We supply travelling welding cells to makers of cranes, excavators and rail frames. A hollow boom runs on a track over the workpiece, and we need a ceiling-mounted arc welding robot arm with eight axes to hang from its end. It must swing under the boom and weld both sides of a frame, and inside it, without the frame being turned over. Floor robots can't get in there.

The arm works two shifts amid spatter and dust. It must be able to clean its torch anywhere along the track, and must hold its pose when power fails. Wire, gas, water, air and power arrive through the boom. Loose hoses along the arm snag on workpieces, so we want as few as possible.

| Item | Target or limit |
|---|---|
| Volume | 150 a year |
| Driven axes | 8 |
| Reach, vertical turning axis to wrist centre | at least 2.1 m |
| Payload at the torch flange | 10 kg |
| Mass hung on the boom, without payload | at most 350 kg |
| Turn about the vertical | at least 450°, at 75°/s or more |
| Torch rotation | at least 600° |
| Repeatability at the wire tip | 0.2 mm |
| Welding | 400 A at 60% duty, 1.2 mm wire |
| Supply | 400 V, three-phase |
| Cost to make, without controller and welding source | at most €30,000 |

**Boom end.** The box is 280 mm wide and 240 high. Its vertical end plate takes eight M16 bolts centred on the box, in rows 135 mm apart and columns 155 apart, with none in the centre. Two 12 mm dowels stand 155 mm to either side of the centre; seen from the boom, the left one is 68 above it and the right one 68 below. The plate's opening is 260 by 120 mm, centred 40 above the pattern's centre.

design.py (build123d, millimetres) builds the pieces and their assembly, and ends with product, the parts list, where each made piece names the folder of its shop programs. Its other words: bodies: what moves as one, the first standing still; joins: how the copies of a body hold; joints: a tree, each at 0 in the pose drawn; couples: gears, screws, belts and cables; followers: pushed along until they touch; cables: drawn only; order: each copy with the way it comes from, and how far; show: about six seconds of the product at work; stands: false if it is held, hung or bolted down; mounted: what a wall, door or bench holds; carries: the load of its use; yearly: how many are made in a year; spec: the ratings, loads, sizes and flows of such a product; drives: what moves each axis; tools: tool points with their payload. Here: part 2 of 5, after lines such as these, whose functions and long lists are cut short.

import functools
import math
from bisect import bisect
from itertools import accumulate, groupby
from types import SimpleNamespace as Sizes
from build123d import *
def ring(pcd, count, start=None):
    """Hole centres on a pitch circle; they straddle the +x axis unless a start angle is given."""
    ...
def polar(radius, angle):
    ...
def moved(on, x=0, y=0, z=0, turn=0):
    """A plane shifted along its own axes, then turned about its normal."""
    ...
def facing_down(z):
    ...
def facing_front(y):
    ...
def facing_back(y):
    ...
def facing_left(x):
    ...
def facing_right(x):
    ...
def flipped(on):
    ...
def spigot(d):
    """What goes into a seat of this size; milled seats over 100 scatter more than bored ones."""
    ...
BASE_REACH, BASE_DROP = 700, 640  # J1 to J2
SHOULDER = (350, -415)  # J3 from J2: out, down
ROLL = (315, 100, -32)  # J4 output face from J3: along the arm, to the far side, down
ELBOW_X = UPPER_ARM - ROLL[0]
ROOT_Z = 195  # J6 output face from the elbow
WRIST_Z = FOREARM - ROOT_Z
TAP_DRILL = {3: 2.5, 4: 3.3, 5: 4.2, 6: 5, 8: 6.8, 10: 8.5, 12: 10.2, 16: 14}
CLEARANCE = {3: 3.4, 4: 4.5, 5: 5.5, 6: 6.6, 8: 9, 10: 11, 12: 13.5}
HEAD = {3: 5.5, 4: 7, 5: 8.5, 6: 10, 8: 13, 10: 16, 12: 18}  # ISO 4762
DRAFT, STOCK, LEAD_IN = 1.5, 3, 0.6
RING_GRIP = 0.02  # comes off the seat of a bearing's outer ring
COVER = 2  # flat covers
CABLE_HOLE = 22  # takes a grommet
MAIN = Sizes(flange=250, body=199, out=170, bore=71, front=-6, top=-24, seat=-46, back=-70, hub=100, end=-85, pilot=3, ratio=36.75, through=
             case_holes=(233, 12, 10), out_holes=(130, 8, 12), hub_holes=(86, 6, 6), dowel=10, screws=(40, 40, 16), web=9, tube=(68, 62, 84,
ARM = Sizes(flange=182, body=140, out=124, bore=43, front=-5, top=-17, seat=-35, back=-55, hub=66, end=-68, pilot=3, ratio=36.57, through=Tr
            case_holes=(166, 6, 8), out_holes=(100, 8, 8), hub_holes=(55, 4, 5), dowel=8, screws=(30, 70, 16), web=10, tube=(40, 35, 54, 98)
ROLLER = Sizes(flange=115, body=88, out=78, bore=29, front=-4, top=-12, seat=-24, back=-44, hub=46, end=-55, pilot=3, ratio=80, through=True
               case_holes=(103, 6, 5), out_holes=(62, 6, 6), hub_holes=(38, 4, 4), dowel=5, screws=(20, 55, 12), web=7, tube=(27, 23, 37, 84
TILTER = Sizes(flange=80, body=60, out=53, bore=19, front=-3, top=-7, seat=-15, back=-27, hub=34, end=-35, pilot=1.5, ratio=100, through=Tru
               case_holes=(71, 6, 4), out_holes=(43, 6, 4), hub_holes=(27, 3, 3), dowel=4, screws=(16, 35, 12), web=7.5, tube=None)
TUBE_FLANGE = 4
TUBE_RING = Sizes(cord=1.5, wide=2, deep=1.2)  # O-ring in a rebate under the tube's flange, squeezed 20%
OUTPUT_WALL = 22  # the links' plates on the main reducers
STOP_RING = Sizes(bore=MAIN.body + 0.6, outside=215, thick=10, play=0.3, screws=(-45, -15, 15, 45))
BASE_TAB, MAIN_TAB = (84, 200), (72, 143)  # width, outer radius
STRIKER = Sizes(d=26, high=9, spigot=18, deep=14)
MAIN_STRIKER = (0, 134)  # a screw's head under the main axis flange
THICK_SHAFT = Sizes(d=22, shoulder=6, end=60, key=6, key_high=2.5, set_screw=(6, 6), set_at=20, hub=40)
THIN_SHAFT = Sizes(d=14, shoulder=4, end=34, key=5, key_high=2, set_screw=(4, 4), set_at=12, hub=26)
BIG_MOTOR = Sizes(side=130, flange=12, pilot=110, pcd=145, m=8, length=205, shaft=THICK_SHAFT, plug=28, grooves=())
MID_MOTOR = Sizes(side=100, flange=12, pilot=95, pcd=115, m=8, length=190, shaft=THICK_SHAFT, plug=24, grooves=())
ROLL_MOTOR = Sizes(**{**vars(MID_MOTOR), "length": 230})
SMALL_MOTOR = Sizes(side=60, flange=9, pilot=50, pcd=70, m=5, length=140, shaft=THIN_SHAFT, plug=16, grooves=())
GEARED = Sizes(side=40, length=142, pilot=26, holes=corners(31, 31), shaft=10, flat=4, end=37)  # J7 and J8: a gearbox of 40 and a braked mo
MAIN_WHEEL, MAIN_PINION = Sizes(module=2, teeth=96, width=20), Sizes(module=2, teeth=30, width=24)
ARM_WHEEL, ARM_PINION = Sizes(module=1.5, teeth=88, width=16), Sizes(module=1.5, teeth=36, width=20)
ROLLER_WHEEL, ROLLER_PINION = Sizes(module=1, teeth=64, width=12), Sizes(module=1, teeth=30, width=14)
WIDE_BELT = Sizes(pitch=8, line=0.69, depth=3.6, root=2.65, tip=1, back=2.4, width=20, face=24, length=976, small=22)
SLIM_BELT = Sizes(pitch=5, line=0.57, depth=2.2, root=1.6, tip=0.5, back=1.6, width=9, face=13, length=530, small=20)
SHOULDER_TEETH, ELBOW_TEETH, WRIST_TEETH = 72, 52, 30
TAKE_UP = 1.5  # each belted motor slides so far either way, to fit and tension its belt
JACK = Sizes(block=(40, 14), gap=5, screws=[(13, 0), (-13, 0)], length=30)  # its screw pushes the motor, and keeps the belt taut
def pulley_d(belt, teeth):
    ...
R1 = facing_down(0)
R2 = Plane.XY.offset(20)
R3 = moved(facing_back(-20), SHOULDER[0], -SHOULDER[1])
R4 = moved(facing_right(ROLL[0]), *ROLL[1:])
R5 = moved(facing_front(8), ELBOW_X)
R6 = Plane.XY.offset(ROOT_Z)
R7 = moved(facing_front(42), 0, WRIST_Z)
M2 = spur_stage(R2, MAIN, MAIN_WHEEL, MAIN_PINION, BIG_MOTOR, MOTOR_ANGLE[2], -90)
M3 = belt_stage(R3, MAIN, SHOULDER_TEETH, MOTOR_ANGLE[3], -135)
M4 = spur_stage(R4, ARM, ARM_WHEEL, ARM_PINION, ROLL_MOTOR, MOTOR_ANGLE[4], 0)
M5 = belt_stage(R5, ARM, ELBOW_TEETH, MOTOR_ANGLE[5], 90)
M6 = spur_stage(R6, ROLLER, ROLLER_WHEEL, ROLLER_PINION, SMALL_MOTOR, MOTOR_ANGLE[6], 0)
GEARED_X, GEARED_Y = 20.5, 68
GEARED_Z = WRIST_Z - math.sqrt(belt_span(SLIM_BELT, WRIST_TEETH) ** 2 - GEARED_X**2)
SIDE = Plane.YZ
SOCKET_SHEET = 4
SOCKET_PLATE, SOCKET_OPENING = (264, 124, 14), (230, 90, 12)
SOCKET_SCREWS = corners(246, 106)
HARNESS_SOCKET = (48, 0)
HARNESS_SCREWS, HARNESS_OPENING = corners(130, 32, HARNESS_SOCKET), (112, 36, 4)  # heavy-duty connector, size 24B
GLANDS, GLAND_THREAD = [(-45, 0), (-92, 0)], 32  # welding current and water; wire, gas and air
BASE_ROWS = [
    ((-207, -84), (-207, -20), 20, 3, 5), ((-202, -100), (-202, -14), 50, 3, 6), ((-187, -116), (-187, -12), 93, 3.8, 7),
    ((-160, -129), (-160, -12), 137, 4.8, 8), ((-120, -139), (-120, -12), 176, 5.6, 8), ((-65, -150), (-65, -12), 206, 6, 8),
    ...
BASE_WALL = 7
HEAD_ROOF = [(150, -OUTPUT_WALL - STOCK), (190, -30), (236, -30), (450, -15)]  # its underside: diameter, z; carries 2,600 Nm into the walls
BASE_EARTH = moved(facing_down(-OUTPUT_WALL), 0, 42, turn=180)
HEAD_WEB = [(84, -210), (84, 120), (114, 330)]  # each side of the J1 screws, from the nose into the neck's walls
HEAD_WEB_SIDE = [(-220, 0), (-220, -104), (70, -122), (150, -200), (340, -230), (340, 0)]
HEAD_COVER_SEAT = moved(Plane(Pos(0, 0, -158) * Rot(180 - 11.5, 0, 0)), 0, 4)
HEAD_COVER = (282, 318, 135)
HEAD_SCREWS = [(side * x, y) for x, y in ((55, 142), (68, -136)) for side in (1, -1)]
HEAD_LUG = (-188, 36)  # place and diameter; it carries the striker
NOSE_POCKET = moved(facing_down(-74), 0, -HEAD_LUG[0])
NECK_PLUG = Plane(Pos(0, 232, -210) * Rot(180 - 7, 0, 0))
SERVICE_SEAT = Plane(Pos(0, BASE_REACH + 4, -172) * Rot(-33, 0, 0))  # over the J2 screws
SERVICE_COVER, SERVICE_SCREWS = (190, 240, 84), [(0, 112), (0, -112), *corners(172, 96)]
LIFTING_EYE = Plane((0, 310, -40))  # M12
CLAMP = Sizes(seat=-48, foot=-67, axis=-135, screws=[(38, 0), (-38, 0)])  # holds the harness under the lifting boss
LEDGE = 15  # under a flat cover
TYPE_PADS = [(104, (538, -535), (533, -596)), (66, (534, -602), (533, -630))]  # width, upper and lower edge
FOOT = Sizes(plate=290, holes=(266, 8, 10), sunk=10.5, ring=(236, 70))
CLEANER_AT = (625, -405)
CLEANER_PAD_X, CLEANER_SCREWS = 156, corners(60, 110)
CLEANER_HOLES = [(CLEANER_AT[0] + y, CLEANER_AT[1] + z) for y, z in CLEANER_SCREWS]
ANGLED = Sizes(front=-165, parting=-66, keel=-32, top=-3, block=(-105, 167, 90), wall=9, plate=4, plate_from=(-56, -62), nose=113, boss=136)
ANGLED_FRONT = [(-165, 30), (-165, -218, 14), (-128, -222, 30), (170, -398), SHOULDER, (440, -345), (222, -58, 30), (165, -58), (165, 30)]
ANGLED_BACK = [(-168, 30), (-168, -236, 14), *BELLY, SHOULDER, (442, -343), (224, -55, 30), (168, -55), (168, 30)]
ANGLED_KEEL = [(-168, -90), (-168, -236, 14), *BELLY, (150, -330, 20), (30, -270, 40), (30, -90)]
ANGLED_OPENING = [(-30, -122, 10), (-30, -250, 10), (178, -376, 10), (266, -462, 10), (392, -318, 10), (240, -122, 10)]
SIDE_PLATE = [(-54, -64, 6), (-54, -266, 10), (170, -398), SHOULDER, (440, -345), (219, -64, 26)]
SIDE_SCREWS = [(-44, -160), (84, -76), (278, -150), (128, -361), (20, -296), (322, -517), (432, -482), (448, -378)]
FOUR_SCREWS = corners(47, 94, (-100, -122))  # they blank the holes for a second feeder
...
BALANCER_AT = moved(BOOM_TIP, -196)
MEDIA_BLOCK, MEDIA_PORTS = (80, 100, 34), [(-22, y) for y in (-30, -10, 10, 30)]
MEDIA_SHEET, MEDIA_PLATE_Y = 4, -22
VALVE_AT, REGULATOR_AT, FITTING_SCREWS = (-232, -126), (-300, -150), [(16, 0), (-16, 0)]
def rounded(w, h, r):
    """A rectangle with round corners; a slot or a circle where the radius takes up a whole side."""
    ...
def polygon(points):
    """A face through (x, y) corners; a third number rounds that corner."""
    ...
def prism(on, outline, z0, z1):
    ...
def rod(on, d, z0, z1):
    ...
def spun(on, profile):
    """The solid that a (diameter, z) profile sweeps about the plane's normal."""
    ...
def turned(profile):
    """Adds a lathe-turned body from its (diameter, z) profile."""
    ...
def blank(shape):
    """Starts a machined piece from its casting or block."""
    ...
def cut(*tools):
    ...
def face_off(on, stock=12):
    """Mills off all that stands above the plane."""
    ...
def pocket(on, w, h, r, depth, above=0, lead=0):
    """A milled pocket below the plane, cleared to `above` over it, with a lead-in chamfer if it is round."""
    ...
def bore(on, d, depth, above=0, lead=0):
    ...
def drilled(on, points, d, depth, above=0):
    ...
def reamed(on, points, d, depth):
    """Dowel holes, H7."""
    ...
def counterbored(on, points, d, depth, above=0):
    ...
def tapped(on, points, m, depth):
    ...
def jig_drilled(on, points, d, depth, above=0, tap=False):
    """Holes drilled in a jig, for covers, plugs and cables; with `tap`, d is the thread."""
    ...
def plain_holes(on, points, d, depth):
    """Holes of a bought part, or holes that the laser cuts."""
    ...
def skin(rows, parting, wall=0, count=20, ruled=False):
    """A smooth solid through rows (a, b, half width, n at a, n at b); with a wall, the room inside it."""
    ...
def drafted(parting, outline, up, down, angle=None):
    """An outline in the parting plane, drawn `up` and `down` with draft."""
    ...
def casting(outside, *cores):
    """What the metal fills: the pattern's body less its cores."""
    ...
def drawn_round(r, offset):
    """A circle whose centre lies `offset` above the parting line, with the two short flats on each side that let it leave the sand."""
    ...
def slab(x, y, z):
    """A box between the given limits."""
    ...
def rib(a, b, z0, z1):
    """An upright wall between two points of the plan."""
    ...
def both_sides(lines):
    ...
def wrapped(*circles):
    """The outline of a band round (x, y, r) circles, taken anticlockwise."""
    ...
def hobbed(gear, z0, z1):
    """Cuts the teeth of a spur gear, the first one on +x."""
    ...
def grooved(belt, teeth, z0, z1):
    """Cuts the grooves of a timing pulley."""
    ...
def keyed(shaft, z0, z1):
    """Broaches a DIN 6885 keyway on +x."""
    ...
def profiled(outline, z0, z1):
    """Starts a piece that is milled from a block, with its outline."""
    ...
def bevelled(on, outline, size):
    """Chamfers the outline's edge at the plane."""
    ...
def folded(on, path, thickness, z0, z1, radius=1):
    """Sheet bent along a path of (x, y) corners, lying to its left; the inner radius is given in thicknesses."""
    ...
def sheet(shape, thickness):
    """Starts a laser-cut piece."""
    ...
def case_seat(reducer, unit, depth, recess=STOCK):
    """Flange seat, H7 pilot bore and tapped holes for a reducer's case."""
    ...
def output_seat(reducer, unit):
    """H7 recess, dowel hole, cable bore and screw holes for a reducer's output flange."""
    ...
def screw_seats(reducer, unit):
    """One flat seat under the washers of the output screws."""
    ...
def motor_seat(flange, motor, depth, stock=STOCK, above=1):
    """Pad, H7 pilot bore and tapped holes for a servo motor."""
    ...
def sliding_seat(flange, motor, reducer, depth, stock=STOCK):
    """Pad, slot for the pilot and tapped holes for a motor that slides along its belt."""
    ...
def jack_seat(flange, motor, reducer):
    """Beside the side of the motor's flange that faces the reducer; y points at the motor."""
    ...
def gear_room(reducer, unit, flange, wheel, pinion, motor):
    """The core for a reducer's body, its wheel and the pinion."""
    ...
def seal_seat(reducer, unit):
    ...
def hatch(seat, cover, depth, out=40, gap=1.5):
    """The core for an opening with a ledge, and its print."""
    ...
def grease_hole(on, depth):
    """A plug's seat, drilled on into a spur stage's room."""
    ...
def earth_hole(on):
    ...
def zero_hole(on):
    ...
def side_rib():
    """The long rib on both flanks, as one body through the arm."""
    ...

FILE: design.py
@functools.cache
def base_arm_mould():
    """Body, core and core prints. The mould parts at x = 0."""
    foot = moved(Plane.XY, 0, BASE_REACH, -BASE_DROP)
    pad = spun(Plane.XY, [(0, -40), (228, -40), (STOP_RING.outside, MAIN.pilot + STOCK), (0, MAIN.pilot + STOCK)])
    lug_y, lug_d = HEAD_LUG
    lug = spun(moved(Plane.XY, 0, lug_y), [(0, -40), (lug_d, -40), (lug_d - 3, -4), (STRIKER.d, MAIN.pilot + STOCK), (0, MAIN.pilot + STOCK)])
    service = prism(SERVICE_SEAT, rounded(SERVICE_COVER[0] + 2, SERVICE_COVER[1] + 2, SERVICE_COVER[2] + 1), -50, 0)
    type_pads = [drafted(SIDE, polygon([low, (low[0] + 13, low[1]), (high[0] + 13, high[1]), high]), wide / 2, wide / 2, 3) for wide, high, low in TYPE_PADS]
    bosses = [spun(moved(SIDE, *p), [(0, -CLEANER_PAD_X), (28, -CLEANER_PAD_X), (44, 0), (28, CLEANER_PAD_X), (0, CLEANER_PAD_X)]) for p in CLEANER_HOLES]
    plug_boss = spun(NECK_PLUG, [(0, -10), (72, -10), (30, 0), (0, 0)])
    eye_boss = spun(LIFTING_EYE, [(0, -14), (44, -14), (34, STOCK), (0, STOCK)])
    body = skin(BASE_ROWS, SIDE, count=40).fuse(side_rib()).fuse(pad, lug, service, *type_pads, plug_boss, eye_boss, *bosses)

    room = skin(BASE_ROWS[2:], SIDE, BASE_WALL, 30, ruled=True)  # ruled between its sections
    ledge = lambda seat, cover: prism(seat, rounded(cover[0] + 10, cover[1] + 10, cover[2] + 5), -14, 30)
    feeding_pad = slab((82, 230), (-36, 36), (-60, 20))
    roof = spun(Plane.XY, [(0, HEAD_ROOF[0][1]), *HEAD_ROOF, (HEAD_ROOF[-1][0], 20), (0, 20)])
    room = room.cut(roof).cut(feeding_pad).cut(ledge(HEAD_COVER_SEAT, HEAD_COVER)).cut(ledge(SERVICE_SEAT, SERVICE_COVER))
    room = room.cut(slab((-200, 200), (500, 900), (-BASE_DROP - 60, -BASE_DROP + FOOT.ring[1])), rod(NOSE_POCKET, 44, -64, 60), rod(NECK_PLUG, 44, -19, 20),
                    prism(LIFTING_EYE, rounded(100, 28, 14), CLAMP.foot - LIFTING_EYE.origin.Z, 0))
    for line in both_sides([HEAD_WEB]):
        room = room.cut(rib(*line[:2], -240, 0).fuse(rib(*line[1:], -240, 0)) & prism(SIDE, polygon(HEAD_WEB_SIDE), -130, 130))
    head_way, head_print = hatch(HEAD_COVER_SEAT, HEAD_COVER, 30)
    service_way, service_print = hatch(SERVICE_SEAT, SERVICE_COVER, 40, gap=1)
    foot_print = slab((-185, 185), (515, 885), (-BASE_DROP - 45, -BASE_DROP - STOCK))
    top_print = rod(Plane.XY, 230, MAIN.pilot + STOCK - 1, 40)
    seat = R2.origin.Z + OUTPUT_WALL
    ways = [rod(foot, FOOT.plate - 2 * STOCK, -10, seat - STOCK), rod(foot, FOOT.ring[0], 0, FOOT.ring[1] + 5), rod(Plane.XY, MAIN.tube[1] - 2 * STOCK, -40, 20)]
    core = room.fuse(head_way, head_print, service_way, service_print, foot_print, top_print, *ways)
    return body, core, [head_print, service_print, foot_print, top_print]


def make_base_arm():
    foot = moved(facing_down(-BASE_DROP), 0, -BASE_REACH)
    seat = R2.origin.Z + OUTPUT_WALL
    lug, clamp_seat = moved(Plane.XY, 0, HEAD_LUG[0], MAIN.pilot), moved(Plane.XY, 0, LIFTING_EYE.origin.Y, CLAMP.seat)
    with BuildPart() as arm:
        blank(casting(*base_arm_mould()[:2]))
        face_off(flipped(R1).offset(MAIN.pilot))
        output_seat(R1, MAIN)
        bore(LIFTING_EYE, 46, 0, above=58)
        tapped(LIFTING_EYE, [(0, 0)], 12, 18)
        counterbored(clamp_seat, CLAMP.screws, 12, 0, 10)
        drilled(clamp_seat, CLAMP.screws, CLEARANCE[6], CLAMP.seat - CLAMP.foot + 1)
        bore(lug, STRIKER.spigot, STRIKER.deep + 1, lead=LEAD_IN)
        drilled(lug.offset(-STRIKER.deep - 1), [(0, 0)], CLEARANCE[10], 64)
        face_off(foot)
        bore(foot, FOOT.plate, seat, lead=1)
        tapped(foot.offset(-seat), ring(*FOOT.holes[:2]), FOOT.holes[2], 20)
        reamed(foot.offset(-seat), [(FOOT.holes[0] / 2, 0)], MAIN.dowel, MAIN.dowel)
        screw_seats(R1, MAIN)
        tapped(BASE_EARTH, [(0, 0)], 6, 12)
        counterbored(NOSE_POCKET, [(0, 0)], 20, 0, 50)
        zero_hole(moved(facing_front(HEAD_LUG[0] - HEAD_LUG[1] / 2 + 1), 0, -7))
        zero_hole(moved(facing_back(BASE_REACH + 165), 0, BASE_DROP - 12))
        jig_drilled(HEAD_COVER_SEAT, HEAD_SCREWS, 4, 9, tap=True)
        jig_drilled(SERVICE_SEAT, SERVICE_SCREWS, 4, 9, tap=True)
        jig_drilled(NECK_PLUG, [(0, 0)], 12, 26, tap=True)
        for side in (SIDE.offset(CLEANER_PAD_X), facing_left(-CLEANER_PAD_X)):
            up = side.y_dir.Z
            jig_drilled(side, [(y, z * up) for y, z in CLEANER_HOLES], 8, 18, tap=True)
            jig_drilled(side, [(CLEANER_AT[0], CLEANER_AT[1] * up)], CABLE_HOLE, 70)
    return arm.part


# ---------------------------------------------------------------- angled arm


def side_outline(points, radius):
    """The arm's outline: its corners, and the round nose at the shoulder with its two tangents."""
    k = points.index(SHOULDER)
    before, after = points[k - 1], points[k + 1]
    touch = lambda p, way: math.degrees(math.atan2(p[1] - SHOULDER[1], p[0] - SHOULDER[0]) + way * math.acos(min(radius / math.dist(p[:2], SHOULDER), 1)))
    start, end = touch(before, 1), touch(after, -1)
    rim = [Vector(*SHOULDER) + Vector(*polar(radius, a)) for a in (start, start + (end - start) % 360 / 2, end)]
    straight = polygon([*points[:k], tuple(rim[0])[:2], tuple(rim[2])[:2], *points[k + 1 :]])
    chord = straight.edges().sort_by_distance((rim[0] + rim[2]) / 2)[0]
    return Face(Wire([*(e for e in straight.edges() if e != chord), Edge.make_three_point_arc(*rim)]))


@functools.cache
def angled_arm_mould():
    """Body, core and core prints. The mould parts at the back of the belt case."""
    parting, front = facing_front(ANGLED.parting), facing_front(ANGLED.front - STOCK)
    deep = ANGLED.parting - ANGLED.front + STOCK
    low, half, corner = ANGLED.block
    case = Solid.make_loft([(parting * side_outline(ANGLED_BACK, ANGLED.nose + 3)).outer_wire(), (front * side_outline(ANGLED_FRONT, ANGLED.nose)).outer_wire()], ruled=True)
    nose = moved(parting, *SHOULDER)
    cone = spun(nose, [(0, -STOCK), (2 * ANGLED.boss - 2, -STOCK), (2 * ANGLED.boss, 0), (2 * ANGLED.boss - 2, 22), (2 * ANGLED.nose - 4, 70), (0, 70)])
    plan = prism(Plane.XY, Pos(0, -50) * rounded(2 * half + 4, 2 * 215, corner), -200, 60)
    block = drafted(parting, polygon([(-half - 1, low), (half + 1, low), (half + 1, 30), (-half - 1, 30)]), 0, 231) & plan
    keel = drafted(parting, polygon(ANGLED_KEEL), 0, ANGLED.keel - ANGLED.parting, 3)
    radius, bottom = DUCT
    duct = drafted(parting, Pos(0, bottom + 60) * rounded(2 * radius + 6, 120, 12), 0, 120) & prism(Plane.XY, Pos(0, -100) * rounded(2 * radius + 8, 2 * radius + 200, radius + 4), -300, 0)
    duct = duct.fuse(drafted(parting, Pos(-40, bottom + 60) * rounded(56, 120, 12), 0, 70) & prism(Plane.XY, polygon([(-30, 0), (-43, 0), (-63, -38), (-63, -70), (-30, -70)]), -300, 0))
    under = M2.origin.Z - STOCK - 6
    motor_pad = drafted(parting, polygon([(-163, under), (-14, under), (-14, -56), (-163, -56)]), 0, 226) & prism(Plane.XY, Pos(-89, 20) * rounded(156, 278, 24), -200, 0)
    jack = jack_seat(M3, BIG_MOTOR, R3)
    belt_pad = drafted(Plane(jack.origin, jack.x_dir, parting.z_dir), Pos(0, -66) * rounded(144, 166, 16), 0, STOCK, 10)
    stop_seat, stops = SHOULDER_STOPS
    ears = [spun(moved(stop_seat, *p), [(0, -30), (34, -30), (44, ANGLED.parting - stop_seat.origin.Y), (34, STOCK), (0, STOCK)]) for p in stops]
    ear = moved(stop_seat, *stops[0], -STOCK, math.degrees(math.atan2(stops[0][1], stops[0][0])))
    ear_web = drafted(moved(ear, -EAR_WEB.width / 2), rounded(1.5 * EAR_WEB.width, EAR_WEB.width, 4), STOCK, EAR_WEB.deep)
    front_corners = [prism(Plane.XY, polygon([(-140, -171), (-172, -139), (-172, -171)]), -260, 40), prism(Plane.XY, polygon([(124, -171), (172, -171), (172, -123)]), -56, 40)]
    body = case.cut(*front_corners).fuse(cone, block, keel, duct, motor_pad, belt_pad, *ears).fuse(ear_web)

    inner = ANGLED.parting - ANGLED.wall - 1
    room = prism(facing_front(inner), polygon([(-143, -101), (-143, -207), (-122, -214), (176, -390), (282, -486), (425, -342), (224, -74), (180, -74), (176, -101)]), 0, inner - ANGLED.front - 13)
    room = room.cut(rod(nose, 2 * ANGLED.boss, 0, 30), prism(flipped(M3), rounded(140, 140, 16), -20, 0), prism(jack, rounded(44, 24, 8), -19, 0), rod(ANGLED_EARTH, 24, -20, 0),
                    *(rod(moved(facing_front(GUARD.y), *p), GUARD.post, GUARD.y - inner, STOCK - 1) for p in GUARD.posts),
                    *(rod(moved(front, *p), SCREW_BOSS[m], -22, 0) for m, points in ((4, SIDE_SCREWS), (6, FOUR_SCREWS)) for p in points), prism(MEDIA_FACE, rounded(30, 110, 12), -22, 0))
    keel_room = prism(facing_front(inner), polygon([(-156, -115), (-156, -222), (-124, -232), (138, -387), (138, -336), (19, -276), (19, -115)]), inner - ANGLED.keel + ANGLED.wall, 1)
    duct_room = prism(Plane.XY, polygon([(33, -90), (33, 33, 32), (-33, 33, 32), (-33, -3), (-53, -42), (-53, -90)]), bottom + 12, low + 5)
    pulley_room = rod(nose, 2 * ANGLED.nose - 24, 30, deep)
    opening = prism(front, polygon(ANGLED_OPENING), -24, 1).fuse(rod(nose, 2 * ANGLED.nose - 24, deep - 24, deep + 1))
    front_print = prism(front, polygon(ANGLED_OPENING), 0, 30).fuse(rod(nose, 2 * ANGLED.nose - 24, deep, deep + 30))
    top_print = slab((-185, 185), (ANGLED.front - 40, 185), (ANGLED.top + STOCK, 34))
    lighten = prism(Plane.XY, Pos(0, 2.5) * rounded(306, 301, 86), low + 16, 1).cut(spun(Plane.XY, [(0, 5), (272, 5), (272, -58), (222, -66), (222, -100), (0, -100)]))
    lighten = lighten.cut(prism(flipped(M2), rounded(150, 150, 20), -70, 20), slab((10, 70), (100, 170), (-100, 5)))
    ways = [rod(R2, MAIN.flange - STOCK, MAIN.seat + STOCK, 0), rod(R3, MAIN.body - 2 * STOCK, MAIN.back - 10, MAIN.seat + 8), rod(M3, BIG_MOTOR.pilot - 2 * STOCK, -8, 30)]
    back_prints = [rod(R3, MAIN.body - 2 * STOCK, MAIN.seat + STOCK, 0), rod(M3, BIG_MOTOR.pilot - 2 * STOCK, -40, -STOCK)]
    gears = gear_room(R2, MAIN, M2, MAIN_WHEEL, MAIN_PINION, BIG_MOTOR)
    core = room.fuse(keel_room, duct_room, pulley_room, opening, front_print, top_print, *lighten.solids(), *ways, *back_prints, *gears)
    return body, core, [front_print, top_print, *back_prints]


def make_angled_arm():
    front = facing_front(ANGLED.front)
    x, z = ANGLED.plate_from
    with BuildPart() as arm:
        blank(casting(*angled_arm_mould()[:2]))
        case_seat(R3, MAIN, 34)
        sliding_seat(M3, BIG_MOTOR, R3, 24)
        counterbored(*SHOULDER_STOPS, 40, 0, STOCK + 1)
        tapped(*SHOULDER_STOPS, 12, 20)
        face_off(Plane.XY.offset(ANGLED.top))
        case_seat(R2, MAIN, MAIN.seat - MAIN.seal[2] - 2, ANGLED.top - R2.origin.Z - MAIN.seat)
        seal_seat(R2, MAIN)
        motor_seat(M2, BIG_MOTOR, 8, 10, 80)
        face_off(front)
        pocket(moved(front, x + 275, z - 245), 550, 490, 11, ANGLED.plate)
        tapped(front.offset(-ANGLED.plate), SIDE_SCREWS, 4, 9)
        tapped(front, FOUR_SCREWS + [(x, BOOM_Z) for x in BOOM_SCREWS], 6, 13)
        counterbored(facing_front(GUARD.y), GUARD.posts, GUARD.post + 4, 0, STOCK)
        tapped(facing_front(GUARD.y), GUARD.posts, 5, 12)
        pocket(MEDIA_FACE, 104, 116, 11, 0, above=7)
        tapped(MEDIA_FACE, MEDIA_SCREWS, 6, 15)
        drilled(MEDIA_FACE, MEDIA_PORTS, 9, 24)
        jig_drilled(CONDUIT_EXIT, [(0, 0)], 20, 34)
        jig_drilled(CONDUIT_EXIT, CONDUIT_SCREWS, 5, 10, tap=True)
        jig_drilled(DUCT_FLOOR, MOTOR_CABLES, CABLE_HOLE, 12, above=2)
        jig_drilled(VALVE_CABLES, [(0, 0)], CABLE_HOLE, 12)
        for on, depth in zip(MAIN_GREASE, (38, 22)):
            grease_hole(on, depth)
        earth_hole(ANGLED_EARTH)
        zero_hole(moved(facing_back(165), 0, 15))
        zero_hole(moved(facing_right(SHOULDER[0] + ANGLED.boss), -74, SHOULDER[1]))
    return arm.part


# ---------------------------------------------------------------- shoulder housing


@functools.cache
def shoulder_housing_mould():
    """Body, core and core prints. The mould parts between the shoulder axis and the roll axis."""
    parting, axis = Plane.XY.offset(SHOULDER_PARTING), facing_back(0)
    output = facing_back(R3.origin.Y)
    disc = Solid.make_loft([facing_front(y) * drawn_round(r, -SHOULDER_PARTING) for r, y in DISC], ruled=True)
    collar = Solid.make_loft([moved(facing_right(x + STOCK * (x == COLLAR[-1][1])), *ROLL[1:]) * drawn_round(r, ROLL[2] - SHOULDER_PARTING) for r, x in COLLAR], ruled=True)
    x, y, z = M4.origin
    boss = drafted(parting, Pos(x + 34, y) * rounded(84, 120, 10), 0, SHOULDER_PARTING - z + 58) & prism(M4, Pos(0, 60) * rounded(126, 232, 24), -30, 100)
    lug = prism(facing_front(DISC[0][1]), polygon(SHOULDER_LUG), -24, 0) & prism(SIDE, polygon([(-60, -130), (-60, -170), (-42, -170), (-34, -130)]), -30, 30)
    body = disc.fuse(collar, boss, lug).fuse(skin(NEAR_NECK, parting, count=8)).fuse(skin(FAR_NECK, parting, count=8))

    floor = R4.offset(ARM.seal[2] - ARM.seal[1] - 8)
    inside = R3.origin.Y + OUTPUT_WALL + STOCK
    room = spun(axis, [(0, inside), (232, inside), (214, 20), (196, 54), (SHOULDER_COVER - 30, 54), (SHOULDER_COVER - 30, DISC[-1][1] + 1), (0, DISC[-1][1] + 1)])
    limit = slab((0, floor.origin.X), (inside, 200), (-150, 150))
    necks = [skin(rows, parting, 8, 8) & limit for rows in (NEAR_NECK, FAR_NECK)]
    recess = rod(axis, MAIN.flange + 8, DISC[0][1] - 1, R3.origin.Y - MAIN.pilot)
    front = COLLAR[-1][1] + STOCK - ROLL[0]
    sleeve = rod(R4, 234, ARM.seat + STOCK, front + 1)
    lighten = rod(R4, 234, ARM.seal[2] + 4, ARM.seat + 8).cut(rod(R4, 192, -120, 0), rod(M4, 150, 0, 130))
    prints = [slab((-160, 160), (DISC[0][1] - 35, DISC[0][1]), (-175, 160)), prism(axis, rounded(2 * DISC[-1][0] - 4, 2 * DISC[-1][0] + 4, 4), DISC[-1][1], DISC[-1][1] + 14),
              prism(R4, rounded(280, 280, 10), front, front + 35)]
    gears = gear_room(R4, ARM, M4, ARM_WHEEL, ARM_PINION, ROLL_MOTOR)
    core = room.fuse(necks[0]).fuse(necks[1]).fuse(recess, rod(output, MAIN.tube[1] - 2 * STOCK, -10, 40), sleeve, *lighten.solids(), *prints, *gears)
    return body, core, prints


def make_shoulder_housing():
    output = facing_back(R3.origin.Y)
    with BuildPart() as housing:
        blank(casting(*shoulder_housing_mould()[:2]))
        screw_seats(output, MAIN)
        tapped(SHOULDER_EARTH, [(0, 0)], 6, 12)
        tapped(facing_back(DISC[-1][1]), SHOULDER_SCREWS, 4, 8)
        output_seat(output, MAIN)
        face_off(facing_right(COLLAR[-1][1]))
        case_seat(R4, ARM, ARM.seat - ARM.seal[2] - 2)
        seal_seat(R4, ARM)
        motor_seat(M4, ROLL_MOTOR, 8, 10)
        jig_drilled(ROLL_CABLE, [(0, 0)], CABLE_HOLE, 30, above=2)
        grease_hole(ROLL_FILLER, 30)
        jig_drilled(ROLL_DRAIN, [(0, 0)], 12, 28, tap=True)
        zero_hole(moved(facing_right(DISC[0][0]), -54))
        zero_hole(moved(Plane.XY, COLLAR[-1][1] - 12, ROLL[1], ROLL[2] + COLLAR[-1][0]))
    return housing.part


# ---------------------------------------------------------------- outer upper arm


@functools.cache
def upper_arm_mould():
    """Body, core and core prints. The mould parts at z = 0."""
    axis, elbow, jack = facing_right(0), moved(facing_back(0), ELBOW_X), jack_seat(M5, MID_MOTOR, R5)
    cover_pad = rod(elbow, ELBOW_COVER + 2, 120, ELBOW_COVER_Y + STOCK + 1)
    body = skin(UPPER_ROWS, Plane.XY, count=26).fuse(spun(axis, DRUM), cover_pad, prism(HAND_SEAT, rounded(HAND_COVER[0] + 2, HAND_COVER[1] + 2, HAND_COVER[2] + 1), -24, 0))

    room = skin(UPPER_ROWS[:-2], Plane.XY, 7, 24) & slab((0, 600), (CHANNEL.web, 200), (-120, 120))
    room = room.cut(rod(elbow, 220, 0, R5.origin.Y - ARM.back), rod(elbow, ELBOW_COVER + 8, ELBOW_COVER_Y - 15, 160), prism(M5, rounded(108, 108, 12), 0, 20),
                    prism(jack, rounded(44, 24, 8), -18, 0), rod(UPPER_EARTH, 24, -10, 0), prism(HAND_SEAT, rounded(HAND_COVER[0] + 4, HAND_COVER[1] + 4, HAND_COVER[2] + 2), -14, 10),
                    *(rod(on, 22, -CLIP_WALL, 0) for on in UPPER_CLIPS))
    drum_room = rod(axis, 202, 17, 66)
    x0, x1 = CHANNEL.x
    front = facing_front(CHANNEL.floor)
    channel = prism(front, Pos((x0 + x1 + 30) / 2, 0) * rounded(x1 - x0 + 30, 2 * CHANNEL.half, 10), 0, 50)
    web_boss = [rod(moved(front, *WEB_BOSS), 30, -1, 16), prism(moved(front, WEB_BOSS[0] + 22, WEB_BOSS[1]), rounded(56, 16, 6), -1, 14)]
    channel = channel.cut(rod(elbow, 2 * (ELBOW_X - x1) + 10, 0, 60), prism(flipped(M5), rounded(108, 108, 12), -5, STOCK - 1), prism(jack, rounded(44, 20, 10), -5, STOCK - 1), *web_boss)
    recess = rod(R5, ARM.flange - STOCK, ARM.seat + STOCK, 20)
    cover_way, cover_print = hatch(elbow.offset(ELBOW_COVER_Y + STOCK), (ELBOW_COVER, ELBOW_COVER, ELBOW_COVER / 2), 26, 30)
    hand_way, hand_print = hatch(HAND_SEAT, HAND_COVER, 26, 30, gap=1)
    prints = [hand_print, slab((-40, -ARM.pilot - STOCK), (-125, 125), (-125, 125)), slab((x0, 610), (-14, 12), (-120, 120)), prism(R5, rounded(240, 240, 10), -13, 20), cover_print]
    ways = [rod(R5, ARM.body - 2 * STOCK, ARM.back - 10, 0), rod(M5, MID_MOTOR.pilot - 2 * STOCK, -8, 30), rod(axis, ARM.tube[1] - 2 * STOCK, -10, 30)]
    core = room.fuse(drum_room, channel, recess, cover_way, hand_way, *prints, *ways)
    return body, core, [*prints, channel]

def make_upper_arm():
    output = facing_right(0)
    with BuildPart() as arm:
        blank(casting(*upper_arm_mould()[:2]))
        case_seat(R5, ARM, 30, 23)
        sliding_seat(M5, MID_MOTOR, R5, 24, STOCK - 1)
        tapped(moved(facing_front(CHANNEL.floor - 16), *WEB_BOSS), [(0, 0)], 10, 16)
        drilled(facing_front(CHANNEL.floor), [WEB_CABLE], CABLE_HOLE, 14)
        face_off(flipped(output).offset(ARM.pilot))
        output_seat(output, ARM)
        drilled(flipped(output).offset(ARM.pilot), ring(*ARM.case_holes[:2]), 15, 84)
        face_off(facing_back(ELBOW_COVER_Y))
        tapped(moved(facing_back(ELBOW_COVER_Y), ELBOW_X), ELBOW_SCREWS, 4, 8)
        jig_drilled(HAND_SEAT, HAND_SCREWS, 4, 9, tap=True)
        jig_drilled(*DRIVER_HOLES, 15, 26)
        for on in UPPER_CLIPS:
            jig_drilled(flipped(on.offset(-CLIP_WALL)), [(0, 0)], CLEARANCE[5], CLIP_WALL + 1, above=3)
        earth_hole(UPPER_EARTH)
        zero_hole(moved(Plane.XY, 57, 0, DRUM[4][0] / 2))
        zero_hole(moved(facing_right(ELBOW_X + 105.5), 34))
    return arm.part


# ---------------------------------------------------------------- elbow housing and cap


def octagon(half, corner=14):
    """The housing's section; its flanks lean in from the parting at y = 0."""
    flat, lean = half - ELBOW.chamfer * half / ELBOW.half, math.tan(math.radians(DRAFT)) * 70
    quarter = [(half + 1 - lean, flat, corner), (flat, half, corner)]
    side = [(half + 1, 0), *quarter, *((-x, y, r) for x, y, r in quarter[::-1])]
    return polygon(side + [(-p[0], -p[1], *p[2:]) for p in side])


@functools.cache
def elbow_housing_mould():
    """Body, core and core prints. The mould parts at y = 0."""
    (start, end), output = ELBOW.cone, facing_front(ROLL[1] + R5.origin.Y)
    taper = lambda inset: spun(Plane.XY, [(0, -170), (272 - 2 * inset, -170), (272 - 2 * inset, start - inset / 2), (2 * ELBOW.nose - 2 * inset - 4, end + STOCK), (0, end + STOCK)])
    pad = spun(output, [(0, 10), (148, 10), (140, -ARM.pilot - STOCK), (0, -ARM.pilot - STOCK)])
    body = (prism(Plane.XY, octagon(ELBOW.half), -160, 200) & taper(0)).fuse(pad)

    ledge_z, ledge_d = ELBOW.ledge
    room = prism(Plane.XY, octagon(ELBOW.half - ELBOW.wall, 8), -150, ledge_z - STOCK) & taper(9)
    room = room.cut(rod(output, 132, -1, 15), prism(HATCH_SEAT, rounded(HATCH[0] + 4, HATCH[1] + 4, 12), -14, 0), prism(moved(ELBOW_PAD, -19), rounded(26, 72, 12), -20, 0),
                    *(prism(moved(Plane.XY, x * 1.1, y * 1.1, turn=math.degrees(math.atan2(y, x))), rounded(44, 20, 8), -160, ELBOW.back + 22) for x, y in CAP_SCREWS))
    room = room.cut(slab((-ELBOW.half, HATCH_SEAT.origin.X + 14), (-HATCH_FEED / 2, HATCH_FEED / 2), (HATCH[1] / 2 - LEDGE, ledge_z)))
    seat = ROOT_Z + ROLLER.seat
    nose = spun(Plane.XY, [(0, ledge_z - 10), (ledge_d, ledge_z - 10), (ledge_d, seat - 22), (ROLLER.body - 6, seat - 17), (ROLLER.body - 6, seat + STOCK),
                           (ROLLER.flange - STOCK, seat + STOCK), (ROLLER.flange - STOCK, end + 10), (0, end + 10)])
    hatch_way, hatch_print = hatch(HATCH_SEAT, HATCH, 20, 30)
    prints = [slab((-130, 130), (-130, 130), (-165, ELBOW.back - STOCK)), rod(Plane.XY, 150, end + STOCK - 0.5, end + 35), hatch_print]
    core = room.fuse(nose, hatch_way, *prints)
    return body, core, prints


def make_elbow_housing():
    output, ledge = facing_front(ROLL[1] + R5.origin.Y), facing_down(ELBOW.ledge[0])
    with BuildPart() as housing:
        blank(casting(*elbow_housing_mould()[:2]))
        face_off(Plane.XY.offset(ELBOW.cone[1]))
        case_seat(R6, ROLLER, 24, ELBOW.cone[1] - ROOT_Z - ROLLER.seat)
        face_off(facing_down(ELBOW.back))
        bore(ledge.offset(STOCK), ELBOW.plate[0], STOCK, above=1)
        tapped(ledge, ELBOW_PLATE_SCREWS, 5, 11)
        tapped(facing_down(ELBOW.back), CAP_SCREWS, 5, 12)
        face_off(flipped(output).offset(ARM.pilot))
        output_seat(output, ARM)
        jig_drilled(HATCH_SEAT, HATCH_SCREWS, 4, 8, tap=True)
        jig_drilled(ELBOW_CLIP, [(0, 0)], 5, 10, tap=True)
        jig_drilled(ELBOW_EARTH, [(0, 0)], 6, 12, tap=True)
        for on in ELBOW_GREASE:
            grease_hole(on, 46)
        zero_hole(moved(facing_right(ELBOW.half), 50))
        zero_hole(moved(facing_back(ELBOW.nose + 6), 0, 8 - ELBOW.cone[1]))
    return housing.part


@functools.cache
def elbow_cap_mould():
    """Body, core and core print. The mould parts at the rim."""
    def shell(inset, rim):
        levels = [(rim, 0), (ELBOW.cap + 24, 1.6), (ELBOW.cap + 11 + inset / 2, 6), (ELBOW.cap + 3 + inset * 0.9, 14), (ELBOW.cap + inset, 26)]
        return Solid.make_loft([(Plane.XY.offset(z) * octagon(ELBOW.half - inset - step, 22 - inset)).outer_wire() for z, step in levels], ruled=True)

    rim = ELBOW.back + STOCK
    webs = [drafted(moved(Plane.XY, x * 1.08, y * 1.08, rim, math.degrees(math.atan2(y, x))), rounded(34, 16, 8), 0, 70) for x, y in CAP_SCREWS]
    core_print = drafted(Plane.XY.offset(rim), rounded(250, 250, 20), 25, 0, 5)
    return shell(0, rim), shell(4, rim + 0.5).cut(*webs).fuse(core_print), [core_print]


def make_elbow_cap():
    with BuildPart() as cap:
        blank(casting(*elbow_cap_mould()[:2]))
        face_off(Plane.XY.offset(ELBOW.back))
        counterbored(facing_down(ELBOW.back - 15), CAP_SCREWS, 10, 0, 55)
        drilled(facing_down(ELBOW.back - 15), CAP_SCREWS, CLEARANCE[5], 16)
    return cap.part


# ---------------------------------------------------------------- forearm


def blade_outline(width, low, corner):
    """A slot along the forearm that ends round the wrist axis."""
    return wrapped((0, WRIST_Z, width / 2), (corner - width / 2, low + corner, corner), (width / 2 - corner, low + corner, corner))


@functools.cache
def forearm_mould():
    """Body, core and core prints. The mould parts at x = 0."""
    side, (low, wide) = facing_front(0), FORE.cover
    body = skin(FORE_ROWS, SIDE, count=28).fuse(prism(side, blade_outline(wide, low, 22), -FORE.outer - STOCK, -84))
    seat = R7.origin.Y - TILTER.seat
    room = skin(FORE_ROWS[:8], SIDE, FORE.wall, 18) & slab((-70, 70), (-70, FORE.outer - 11), (OUTPUT_WALL - 2, 277))
    bay = prism(side, blade_outline(FORE.bay, FORE.bridge[0], 5.5), -FORE.outer - 10, -seat - 12)
    motors = slab((-FORE.bay / 2 + 1, FORE.bay / 2 - 1), (GEARED_Y - GEARED.side - 0.8, 100), (FORE.bridge[1] + 1, 278))
    bosses = [prism(moved(side, x * 1.2, z), rounded(28, 14, 7), -130, -60) for x, z in FORE_SCREWS[:2]]
    bridge = slab((-70, 70), (GEARED_Y - 16, GEARED_Y + 2), (FORE.bridge[0] - 4, FORE.bridge[1]))
    ways = [rod(R7, TILTER.body - 2 * STOCK, -40, 10), rod(R7, TILTER.flange - STOCK, TILTER.seat + STOCK, 10), rod(Plane.XY, ROLLER.tube[1] - 5, -10, 30)]
    prints = [rod(Plane.XY, 160, -35, -ROLLER.pilot - STOCK), slab((-70, 70), (FORE.outer + 2, FORE.outer + 30), (low - 14, 425)), rod(R7, 140, R7.origin.Y - FORE.inner + 2, 35)]
    core = room.fuse(bay, motors).cut(*bosses, bridge, rod(FORE_EARTH, 18, -24, 0)).fuse(*ways, *prints)
    return body, core, prints


def make_forearm():
    outer = facing_back(FORE.outer)
    with BuildPart() as arm:
        blank(casting(*forearm_mould()[:2]))
        bore(R7.offset(R7.origin.Y - FORE.inner), 136, 0, above=14)
        case_seat(R7, TILTER, 14, R7.origin.Y - FORE.inner - TILTER.seat)
        face_off(outer)
        pocket(moved(facing_back(GEARED_Y), 0, -FORE.bridge[0] - 20), FORE.bay - 0.4, 39.6, 5.5, 0, above=4)
        tapped(facing_back(GEARED_Y), [(x, -z) for x, z in GEARED_SCREWS], 5, 12)
        tapped(outer, [(x, -z) for x, z in FORE_SCREWS], 3, 7)
        bore(moved(outer, 0, -WRIST_Z), BEARING_CAP.spigot, BEARING_CAP.deep + 0.5, lead=LEAD_IN)
        tapped(moved(outer, 0, -WRIST_Z), BEARING_CAP.screws, 3, 7)
        face_off(facing_down(-ROLLER.pilot))
        output_seat(Plane.XY, ROLLER)
        earth_hole(FORE_EARTH)
        zero_hole(moved(facing_back(ELBOW.nose), 0, -8))
        zero_hole(moved(Plane.XY, 0, FORE.inner + 6, WRIST_Z + 54.4))
    return arm.part


# ---------------------------------------------------------------- gears, pulleys and tubes of the joints


def hub_wheel(unit, outside, width, rim):
    """The blank of a wheel that sits on a reducer's hub; z = 0 is the face toward the reducer."""
    c, (pcd, count, m) = LEAD_IN, unit.hub_holes
    bore_d = unit.bore if unit.tube else unit.bore - 3
    turned([(bore_d, -unit.pilot), (unit.hub, -unit.pilot), (unit.hub, -c), (unit.hub + 2 * c, 0), (outside, 0), (outside, -width),
            (rim, -width), (rim, -unit.web - 1), (rim - 2, -unit.web), (bore_d, -unit.web)])
    drilled(facing_down(-unit.web), ring(pcd, count), CLEARANCE[m], unit.web)


def spur_wheel(unit, gear):
    with BuildPart() as wheel:
        hub_wheel(unit, gear.module * (gear.teeth + 2), gear.width, gear.module * (gear.teeth - 10))
        hobbed(gear, -gear.width, 0)
    return wheel.part


def make_main_wheel():
    return spur_wheel(MAIN, MAIN_WHEEL)


def make_roll_wheel():
    return spur_wheel(ARM, ARM_WHEEL)


def make_forearm_wheel():
    return spur_wheel(ROLLER, ROLLER_WHEEL)


def spur_pinion(gear, shaft):
    """In the motor's frame: a hub with keyway and set screw, and the teeth at the shaft's end."""
    tip, start, c = gear.module * (gear.teeth + 2), shaft.end - gear.width, LEAD_IN
    with BuildPart() as pinion:
        turned([(shaft.d, shaft.end), (tip, shaft.end), (tip, start), (shaft.hub, start), (shaft.hub, shaft.shoulder + c), (shaft.hub - 2 * c, shaft.shoulder),
                (shaft.d + 2 * c, shaft.shoulder), (shaft.d, shaft.shoulder + c)])
        keyed(shaft, shaft.shoulder, shaft.end)
        jig_drilled(moved(facing_right(shaft.hub / 2), 0, shaft.set_at), [(0, 0)], shaft.set_screw[0], (shaft.hub - shaft.d) / 2, tap=True)
        hobbed(gear, start, shaft.end)
    return pinion.part


def make_main_pinion():
    return spur_pinion(MAIN_PINION, THICK_SHAFT)


def make_roll_pinion():
    return spur_pinion(ARM_PINION, THICK_SHAFT)


def make_forearm_pinion():
    return spur_pinion(ROLLER_PINION, THIN_SHAFT)


def hub_pulley(unit, belt, teeth):
    outside = pulley_d(belt, teeth)
    with BuildPart() as pulley:
        hub_wheel(unit, outside, belt.face, round(outside - 2.3 * belt.pitch))
        grooved(belt, teeth, -belt.face, 0)
    return pulley.part


def make_shoulder_pulley():
    return hub_pulley(MAIN, WIDE_BELT, SHOULDER_TEETH)


def make_elbow_pulley():
    return hub_pulley(ARM, WIDE_BELT, ELBOW_TEETH)


def make_tilt_pulley():
    return hub_pulley(TILTER, SLIM_BELT, WRIST_TEETH)


def guide_tube(unit):
    """Lines a reducer's bore for the cables. The link presses its flange onto an O-ring."""
    outside, inside, flange, length = unit.tube
    rebate, ledge = flange - 2 * TUBE_RING.wide, TUBE_RING.deep - TUBE_FLANGE
    with BuildPart() as tube:
        turned([(inside + 2, 0), (flange, 0), (flange, ledge), (rebate, ledge), (rebate, -TUBE_FLANGE), (outside, -TUBE_FLANGE), (outside, 1.5 - length),
                (outside - 1, -length), (inside + 1, -length), (inside, 0.5 - length), (inside, -1)])
    return tube.part


def make_main_guide_tube():
    return guide_tube(MAIN)


def make_arm_guide_tube():
    return guide_tube(ARM)


def make_forearm_guide_tube():
    return guide_tube(ROLLER)


def make_main_axis_flange():
    """Joins the foot of the curved arm to the J2 output; z = 0 is the output face."""
    outside, c, (pcd, count, m), under = spigot(FOOT.plate), LEAD_IN, MAIN.out_holes, facing_down(-MAIN.pilot)
    with BuildPart() as flange:
        turned([(MAIN.tube[1], 0), (MAIN.out, 0), (MAIN.out, c - MAIN.pilot), (MAIN.out + 2 * c, -MAIN.pilot), (outside, -MAIN.pilot), (outside, OUTPUT_WALL - 1),
                (outside - 2, OUTPUT_WALL), (MAIN.tube[1] + 4, OUTPUT_WALL), (MAIN.tube[1], OUTPUT_WALL - 2)])
        reamed(facing_down(0), [(pcd / 2, 0)], MAIN.dowel, MAIN.dowel + 1)
        drilled(facing_down(0), ring(pcd, count), CLEARANCE[m], OUTPUT_WALL + 1)
        counterbored(under, ring(*FOOT.holes[:2]), HEAD[FOOT.holes[2]] + 2, FOOT.sunk)
        drilled(under.offset(-FOOT.sunk), ring(*FOOT.holes[:2]), CLEARANCE[FOOT.holes[2]], OUTPUT_WALL + MAIN.pilot - FOOT.sunk + 1)
        reamed(Plane.XY.offset(OUTPUT_WALL), [(FOOT.holes[0] / 2, 0)], MAIN.dowel, MAIN.dowel + 1)
        tapped(under, [(MAIN_STRIKER[0], -MAIN_STRIKER[1])], 10, 19)
    return flange.part


def make_stop_collar():
    """Lies on a main reducer's flange, under the stop ring; its sector raises four of the case screws."""
    pcd, _, m = MAIN.case_holes
    sector = rounded(*[MAIN.flange] * 2, MAIN.flange / 2) & polygon([(0, 0), polar(MAIN.flange, -52), (MAIN.flange, 0), polar(MAIN.flange, 52)])
    with BuildPart() as collar:
        sheet(rod(Plane.XY, STOP_RING.outside, 0, STOP_RING.thick).fuse(prism(Plane.XY, sector.face(), 0, STOP_RING.thick)), STOP_RING.thick)
        plain_holes(Plane.XY.offset(STOP_RING.thick), [(0, 0)], STOP_RING.bore, STOP_RING.thick)
        jig_drilled(Plane.XY.offset(STOP_RING.thick), [polar(pcd / 2, angle) for angle in STOP_RING.screws], CLEARANCE[m], STOP_RING.thick + 1)
    return collar.part


def stop_ring(wide, reach):
    """Turns freely on a main reducer's case; its tab looks along +x."""
    tab = rounded(2 * reach, 2 * reach, reach) & Pos(reach, 0) * Face.make_rect(2 * reach, wide)
    with BuildPart() as dog:
        sheet(rod(Plane.XY, STOP_RING.outside, 0, STOP_RING.thick).fuse(prism(Plane.XY, tab.face(), 0, STOP_RING.thick)), STOP_RING.thick)
        plain_holes(Plane.XY.offset(STOP_RING.thick), [(0, 0)], STOP_RING.bore, STOP_RING.thick)
    return dog.part


def make_base_stop_ring():
    return stop_ring(*BASE_TAB)


def make_main_stop_ring():
    return stop_ring(*MAIN_TAB)


def make_striker():
    """Its spigot takes the blow; the screw in the head's nose holds it down."""
    d, high, plug, deep = STRIKER.d, STRIKER.high, spigot(STRIKER.spigot), STRIKER.deep
    with BuildPart() as striker:
        turned([(TAP_DRILL[10], high), (d - 4, high), (d, high - 2), (d, 0), (plug, 0), (plug, LEAD_IN - deep), (plug - 2 * LEAD_IN, -deep), (TAP_DRILL[10], -deep)])
        jig_drilled(facing_down(-deep), [(0, 0)], 10, deep + high + 3, tap=True)
    return striker.part


def make_jack_block():
    long, side = JACK.block
    with BuildPart() as block:
        profiled(rounded(long, side, 2), 0, side)
        drilled(Plane.XY.offset(side), JACK.screws, CLEARANCE[5], side + 1)
        jig_drilled(moved(facing_front(-side / 2), 0, side / 2), [(0, 0)], 6, side + 2, tap=True)
    return block.part


def make_roll_motor_plate():
    """Carries the J6 motor, and with its seal closes the spur stage's room; z = 0 is the motor's flange."""
    (d, thick), (seat, wide, _), way = ELBOW.plate, ROLLER.seal, ROLLER.tube[0] + 5
    face, motor = facing_down(0), moved(facing_down(0), M6.origin.X, -M6.origin.Y)
    with BuildPart() as plate:
        turned([(way, 0), (spigot(d), 0), (spigot(d), thick - LEAD_IN), (spigot(d) - 2 * LEAD_IN, thick), (seat + 2 * LEAD_IN, thick), (seat, thick - LEAD_IN),
                (seat, thick - wide), (way, thick - wide)])
        bore(motor, SMALL_MOTOR.pilot, thick + 0.5, lead=LEAD_IN)
        tapped(motor, ring(SMALL_MOTOR.pcd, 4), SMALL_MOTOR.m, thick + 2)
        drilled(face, ELBOW_PLATE_SCREWS, CLEARANCE[5], thick + 1)
    return plate.part


def make_wrist_motor_plate():
    """Carries the J7 or the J8 motor, and slides under its two screws to tension the belt. y is the forearm's z."""
    wide, long, thick = GEARED_PLATE
    top, slot = Plane.XY.offset(thick), CLEARANCE[5]
    with BuildPart() as plate:
        sheet(prism(Plane.XY, Pos(0, FORE.bridge[0] + 2 + long / 2) * rounded(wide, long, 4), 0, thick), thick)
        cut(*(prism(moved(top, x, y + TAKE_UP - 5), rounded(slot, slot + 10, slot / 2), -thick, 0) for x, y in GEARED_SLOTS))
        plain_holes(top, [(0, GEARED_Z)], GEARED.pilot + 0.4, thick)
        jig_drilled(moved(top, 0, GEARED_Z), GEARED.holes, CLEARANCE[3], thick + 1)
    return plate.part


# ---------------------------------------------------------------- wrist and torch


def make_wrist_body():
    outline = wrapped((0, 0, WRIST.r), (30, WRIST.flat - 6, 6), (-30, WRIST.flat - 6, 6))
    front, rear, side = Plane.XY.offset(WRIST.half), facing_down(-WRIST.half), facing_front(R7.origin.Y)
    (_, outer, width), (size, y) = TORCH_BEARING, PINION_BEARINGS[0]
    with BuildPart() as body:
        profiled(outline, -WRIST.half, WRIST.half)
        bevelled(rear, outline, WRIST.bevel)
        bevelled(front, outline, WRIST.bevel)
        bore(rear, WRIST.bore, WRIST.half + TORCH_BEARINGS_Z[0] - 2, lead=LEAD_IN)
        bore(facing_down(TORCH_BEARINGS_Z[0] - 2), outer - RING_GRIP, width + 2, lead=LEAD_IN)
        bore(facing_down(TORCH_BEARINGS_Z[0] + width), outer - 4, WRIST.half - TORCH_BEARINGS_Z[0] - width + 0.5)
        tapped(rear, WRIST.cap_screws, 3, 9)
        output_seat(side, TILTER)
        bore(flipped(side), size[1], size[2], lead=0.4)
        bore(facing_back(y), size[1] - 2.4, 8)
        zero_hole(moved(front, 0, WRIST.flat - 7))
        zero_hole(moved(facing_front(-WRIST.r), 0, WRIST.half - 8))
    return body.part


def make_wrist_cap():
    """Holds the rear torch bearing."""
    (d, thick), (_, outer, width), z, plug = WRIST.cap, TORCH_BEARING, TORCH_BEARINGS_Z[1], spigot(WRIST.bore)
    back, c = -WRIST.half - thick, 0.4
    with BuildPart() as cap:
        turned([(outer - 4, back), (d - 4, back), (d - 2, back + 1), (d - 2, -WRIST.half), (plug, -WRIST.half), (plug, z + width - c), (plug - 2 * c, z + width),
                (outer + 2 * c, z + width), (outer - RING_GRIP, z + width - c), (outer - RING_GRIP, z), (outer - 4, z)])
        drilled(facing_down(back), WRIST.cap_screws, CLEARANCE[3], thick + 1)
    return cap.part


def make_hollow_shaft():
    d, (flange, under, face) = TORCH_BEARING[0], HOLLOW.flange
    shoulder, (key, long, at, deep) = TORCH_BEARINGS_Z[0] + TORCH_BEARING[2], HOLLOW.key
    run_out = HOLLOW.end - key  # the key slides in from the threaded end
    with BuildPart() as shaft:
        turned([(HOLLOW.bore + 1.2, face), (flange - 1.2, face), (flange, face - 0.6), (flange, under), (HOLLOW.shoulder, under), (HOLLOW.shoulder, shoulder), (d, shoulder),
                (d, HOLLOW.end + 1), (d - 2, HOLLOW.end), (HOLLOW.bore + 1.2, HOLLOW.end), (HOLLOW.bore, HOLLOW.end + 0.6), (HOLLOW.bore, face - 0.6)])
        tapped(Plane.XY.offset(face), HOLLOW.screws, 4, face - under + 1.5)
        reamed(Plane.XY.offset(face), [HOLLOW.dowel], 4, 4)
        pocket(moved(facing_right(d / 2), 0, (at + long / 2 + run_out) / 2, turn=90), at + long / 2 - run_out, key, key / 2, deep, above=1)
        zero_hole(moved(facing_front(-flange / 2), 0, (face + under) / 2))
    return shaft.part


def make_bearing_cap():
    """Closes the forearm's tip and holds the outer bearing of the J8 pinion; z = 0 is its seat."""
    (_, outer, width), y = PINION_BEARINGS[1]
    rim, plug, deep, floor, c = FORE.cover[1], spigot(BEARING_CAP.spigot), BEARING_CAP.deep, y + width + 0.3 - FORE.outer, 0.4
    with BuildPart() as cap:
        turned([(outer - 4, BEARING_CAP.high), (BEARING_CAP.boss - 6, BEARING_CAP.high), (BEARING_CAP.boss, COVER), (rim, COVER), (rim, 0), (plug, 0), (plug, c - deep), (plug - 2 * c, -deep),
                (outer + 2 * c, -deep), (outer, c - deep), (outer, floor), (outer - 4, floor)])
        drilled(Plane.XY.offset(COVER), BEARING_CAP.screws, CLEARANCE[3], COVER + 1)
    return cap.part


def shaft_spacer(length):
    with BuildPart() as spacer:
        turned([(TORCH_BEARING[0] + 0.1, 0), (HOLLOW.shoulder, 0), (HOLLOW.shoulder, length), (TORCH_BEARING[0] + 0.1, length)])
    return spacer.part


def make_gear_spacer():
    """Faced to length at assembly, which sets the mesh of the bevel gears."""
    return shaft_spacer(TORCH_BEARINGS_Z[0] - RING_GEAR_Z[1])


def make_nut_spacer():
    return shaft_spacer(TORCH_BEARINGS_Z[1] - HOLLOW.thread + 1)


def neck_path():
    """The swan neck's centre line, and the plane at its end."""
    at, edges = Plane.XY.offset(NECK_START), []
    for feed, bend in zip(NECK.feeds, (*NECK.bends, 0)):
        edges.append(Edge.make_line(at.origin, (at := at.offset(feed)).origin))
        if bend:
            pivot = Pos(-math.copysign(NECK.radius, bend), 0, 0)
            after = [Plane(at.location * pivot * Rot(0, -bend * part, 0) * pivot.inverse()) for part in (0.5, 1)]
            edges.append(Edge.make_three_point_arc(at.origin, after[0].origin, after[1].origin))
            at = after[1]
    return Wire(edges), at


# ---------------------------------------------------------------- flat covers


def flat_cover(outline, screws, m=4, thickness=COVER):
    with BuildPart() as cover:
        sheet(prism(Plane.XY, outline, 0, thickness), thickness)
        plain_holes(Plane.XY.offset(thickness), screws, CLEARANCE[m], thickness)
    return cover.part


def make_head_cover():
    return flat_cover(rounded(*HEAD_COVER), HEAD_SCREWS)


def make_service_cover():
    return flat_cover(rounded(*SERVICE_COVER), SERVICE_SCREWS)


def make_shoulder_cover():
    return flat_cover(rounded(SHOULDER_COVER, SHOULDER_COVER, SHOULDER_COVER / 2), SHOULDER_SCREWS)


def make_elbow_cover():
    return flat_cover(rounded(ELBOW_COVER, ELBOW_COVER, ELBOW_COVER / 2), ELBOW_SCREWS)


def make_hatch_cover():
    return flat_cover(rounded(*HATCH), HATCH_SCREWS, thickness=3)


def make_hand_cover():
    return flat_cover(rounded(*HAND_COVER), HAND_SCREWS)


def make_forearm_cover():
    low, wide = FORE.cover
    blade = polygon([(-wide / 2, low, 22), (wide / 2, low, 22), (wide / 2, WRIST_Z - 24), (-wide / 2, WRIST_Z - 24)])
    return flat_cover((blade - Pos(0, WRIST_Z) * rounded(wide + 1, wide + 1, wide / 2 + 0.5)).face(), FORE_SCREWS, 3)


def make_belt_guard():
    """Lies between the J3 belt and the leads that cross it."""
    (small, large), (upper, lower, _), tube = GUARD.reach, GUARD.posts, MAIN.tube[0] + 4
    pulley = (M3.origin.X, M3.origin.Z, small)
    outline = wrapped(pulley, (*SHOULDER, large), (*upper, 12)) + wrapped(pulley, (*lower, 12), (200, -310, 30))
    return flat_cover((outline - Pos(*SHOULDER) * rounded(tube, tube, tube / 2)).face(), GUARD.posts, 5)


def make_socket_plate():
    t, top = SOCKET_SHEET, Plane.XY.offset(SOCKET_SHEET)
    with BuildPart() as plate:
        sheet(prism(Plane.XY, rounded(*SOCKET_PLATE), 0, t), t)
        plain_holes(top, SOCKET_SCREWS, CLEARANCE[5], t)
        plain_holes(top, GLANDS, GLAND_THREAD + 0.5, t)
        cut(prism(moved(top, *HARNESS_SOCKET), rounded(*HARNESS_OPENING), -t, 0))
        jig_drilled(top, HARNESS_SCREWS, 4, t + 2, tap=True)
    return plate.part


def make_side_plate():
    """Closes the belt case and carries the feeder."""
    thick = ANGLED.plate
    top, feeder = Plane.XY.offset(thick), moved(Plane.XY.offset(thick), FEEDER.origin.X, FEEDER.origin.Z, turn=FEED_TILT)
    with BuildPart() as plate:
        sheet(prism(Plane.XY, side_outline(SIDE_PLATE, ANGLED.nose), 0, thick), thick)
        plain_holes(top, SIDE_SCREWS, CLEARANCE[4], thick)
        cut(prism(moved(feeder, *FEED_WAY), rounded(*FEED_SLOT), -thick, 0))
        jig_drilled(feeder, FEED_SCREWS, PRESS_NUT[5][0], thick + 1)
    return plate.part


# ---------------------------------------------------------------- feeder


def feeder_slope(along):
    return polar(along, FEED.slope)


def make_feeder_tray():
    """Floor, two end walls that stop the cover, the lip for the hinges and a lip that stiffens the far edge."""
    t, long, wide, high = FEED.sheet, FEED.length, FEED.width, FEED.height - FEED.sheet
    top, inlet, outlet = Plane.XY.offset(t), SIDE.offset(t), SIDE.offset(long)
    wall = polygon([(20, -1), (wide - 10, -1), (wide - 10, high, 3), (feeder_slope(high / math.sin(math.radians(FEED.slope)))[0] + 4, high, 3), (20, 24)])
    with BuildPart() as tray:
        sheet(folded(SIDE, [feeder_slope(FEED.lip), (0, 0), (wide - 1, 0), (wide - 1, 22)], t, 8, long - 8), t)
        add(folded(facing_front(0), [(0, high), (0, 0), (long, 0), (long, high)], t, -wide, 0) & prism(SIDE, wall, -1, long + 1))
        plain_holes(top, FEED_SCREWS, CLEARANCE[5], t)
        cut(prism(moved(top, *FEED_WAY), rounded(*FEED_SLOT), -t, 0))
        plain_holes(inlet, [FEED.wire], INLET_BUSH[0] + 0.4, t)
        plain_holes(outlet, [FEED.wire], SOCKET_BUSH[0] + 0.4, t)
        plain_holes(outlet, WATER_PORTS, 10.2, t)
        plain_holes(outlet, BUTTONS, 12.2, t)
        jig_drilled(moved(top, *BOARD_AT), BOARD_SCREWS, STANDOFF_D, t + 1)
        for x in HINGES_X:
            jig_drilled(moved(FEED_SLOPE, x, HINGE_AT), HINGE_SCREWS[2:], PRESS_NUT[4][0], t + 0.5)
    return tray.part


def make_feeder_cover():
    t, crease = FEED.sheet, feeder_slope(FEED.height / math.sin(math.radians(FEED.slope)))
    back = FEED.width + t
    with BuildPart() as cover:
        sheet(folded(SIDE, [(back, 6), (back, FEED.height), crease, feeder_slope(FEED.lip + 2)], t, 0, FEED.length), t)
        for x in HINGES_X:
            jig_drilled(moved(FEED_SLOPE, x, HINGE_AT), HINGE_SCREWS[:2], PRESS_NUT[4][0], t + 0.5)
    return cover.part


def make_feeder_insulator():
    """Keeps the welding current off the arm; the live screws end in blind holes."""
    long, wide, thick = INSULATOR
    top = Plane.XY.offset(thick)
    with BuildPart() as plate:
        sheet(prism(moved(Plane.XY, *INSULATOR_AT), rounded(long, wide, 6), 0, thick), thick)
        jig_drilled(top, FEED_SCREWS, CLEARANCE[5], thick + 1)
        jig_drilled(top, DRIVE_SCREWS, 4, 9.5, tap=True)
    return plate.part


def make_feeder_board():
    with BuildPart() as board:
        with BuildSketch():
            Rectangle(*BOARD[:2])
            with Locations(BOARD_SCREWS):
                Circle(1.6, mode=Mode.SUBTRACT)
        extrude(amount=BOARD[2])
    return board.part


# ---------------------------------------------------------------- hose boom and media group


def make_hose_boom():
    """Of hard plate, so that it springs aside when it is knocked."""
    high, thick = BOOM_BAR
    with BuildPart() as boom:
        sheet(folded(Plane.XY, BOOM_PATH, thick, BOOM_Z - high / 2, BOOM_Z + high / 2, radius=3), thick)
        plain_holes(facing_front(ANGLED.front - thick), [(x, BOOM_Z) for x in BOOM_SCREWS], CLEARANCE[6], thick)
        plain_holes(BALANCER_AT.offset(thick), [(0, 0)], CLEARANCE[6], thick)
    return boom.part


def make_media_block():
    """Leads shielding gas and air out of the angled arm and back into it."""
    wide, high, thick = MEDIA_BLOCK
    top = Plane.XY.offset(thick)
    with BuildPart() as block:
        profiled(rounded(wide, high, 4), 0, thick)
        drilled(top, MEDIA_SCREWS, CLEARANCE[6], thick + 1)
        tapped(top, MEDIA_PORTS, 10, 10)
        drilled(top, MEDIA_PORTS, 7, thick + 1)
    return block.part

def make_media_plate():
    """Carries the gas valve and the air regulator behind the angled arm."""
    t, x, y = MEDIA_SHEET, MEDIA_FACE.origin.X - MEDIA_BLOCK[2], MEDIA_PLATE_Y
    outline = polygon([(x + 1, -104), (-252, -104), (-262, -118), (-330, -118, 4), (-330, -262), (-348, -268, 4), (-348, -335, 4), (-215, -335, 4), (-215, -290, 4),
                       (-280, -268, 6), (-280, -215, 6), (-240, -200), (x + 1, -200)])
    with BuildPart() as plate:
        sheet(folded(Plane.XY, [(x, MEDIA_FACE.origin.Y - 10), (x, y), (-360, y)], t, -340, -100) & prism(facing_front(0), outline, -50, 200), t)
        plain_holes(MEDIA_FACE.offset(MEDIA_BLOCK[2] + t), MEDIA_SCREWS, CLEARANCE[6], t)
        for at in (VALVE_AT, REGULATOR_AT):
            jig_drilled(moved(facing_front(y - t), *at), FITTING_SCREWS, 4, t + 1.5, tap=True)
    return plate.part
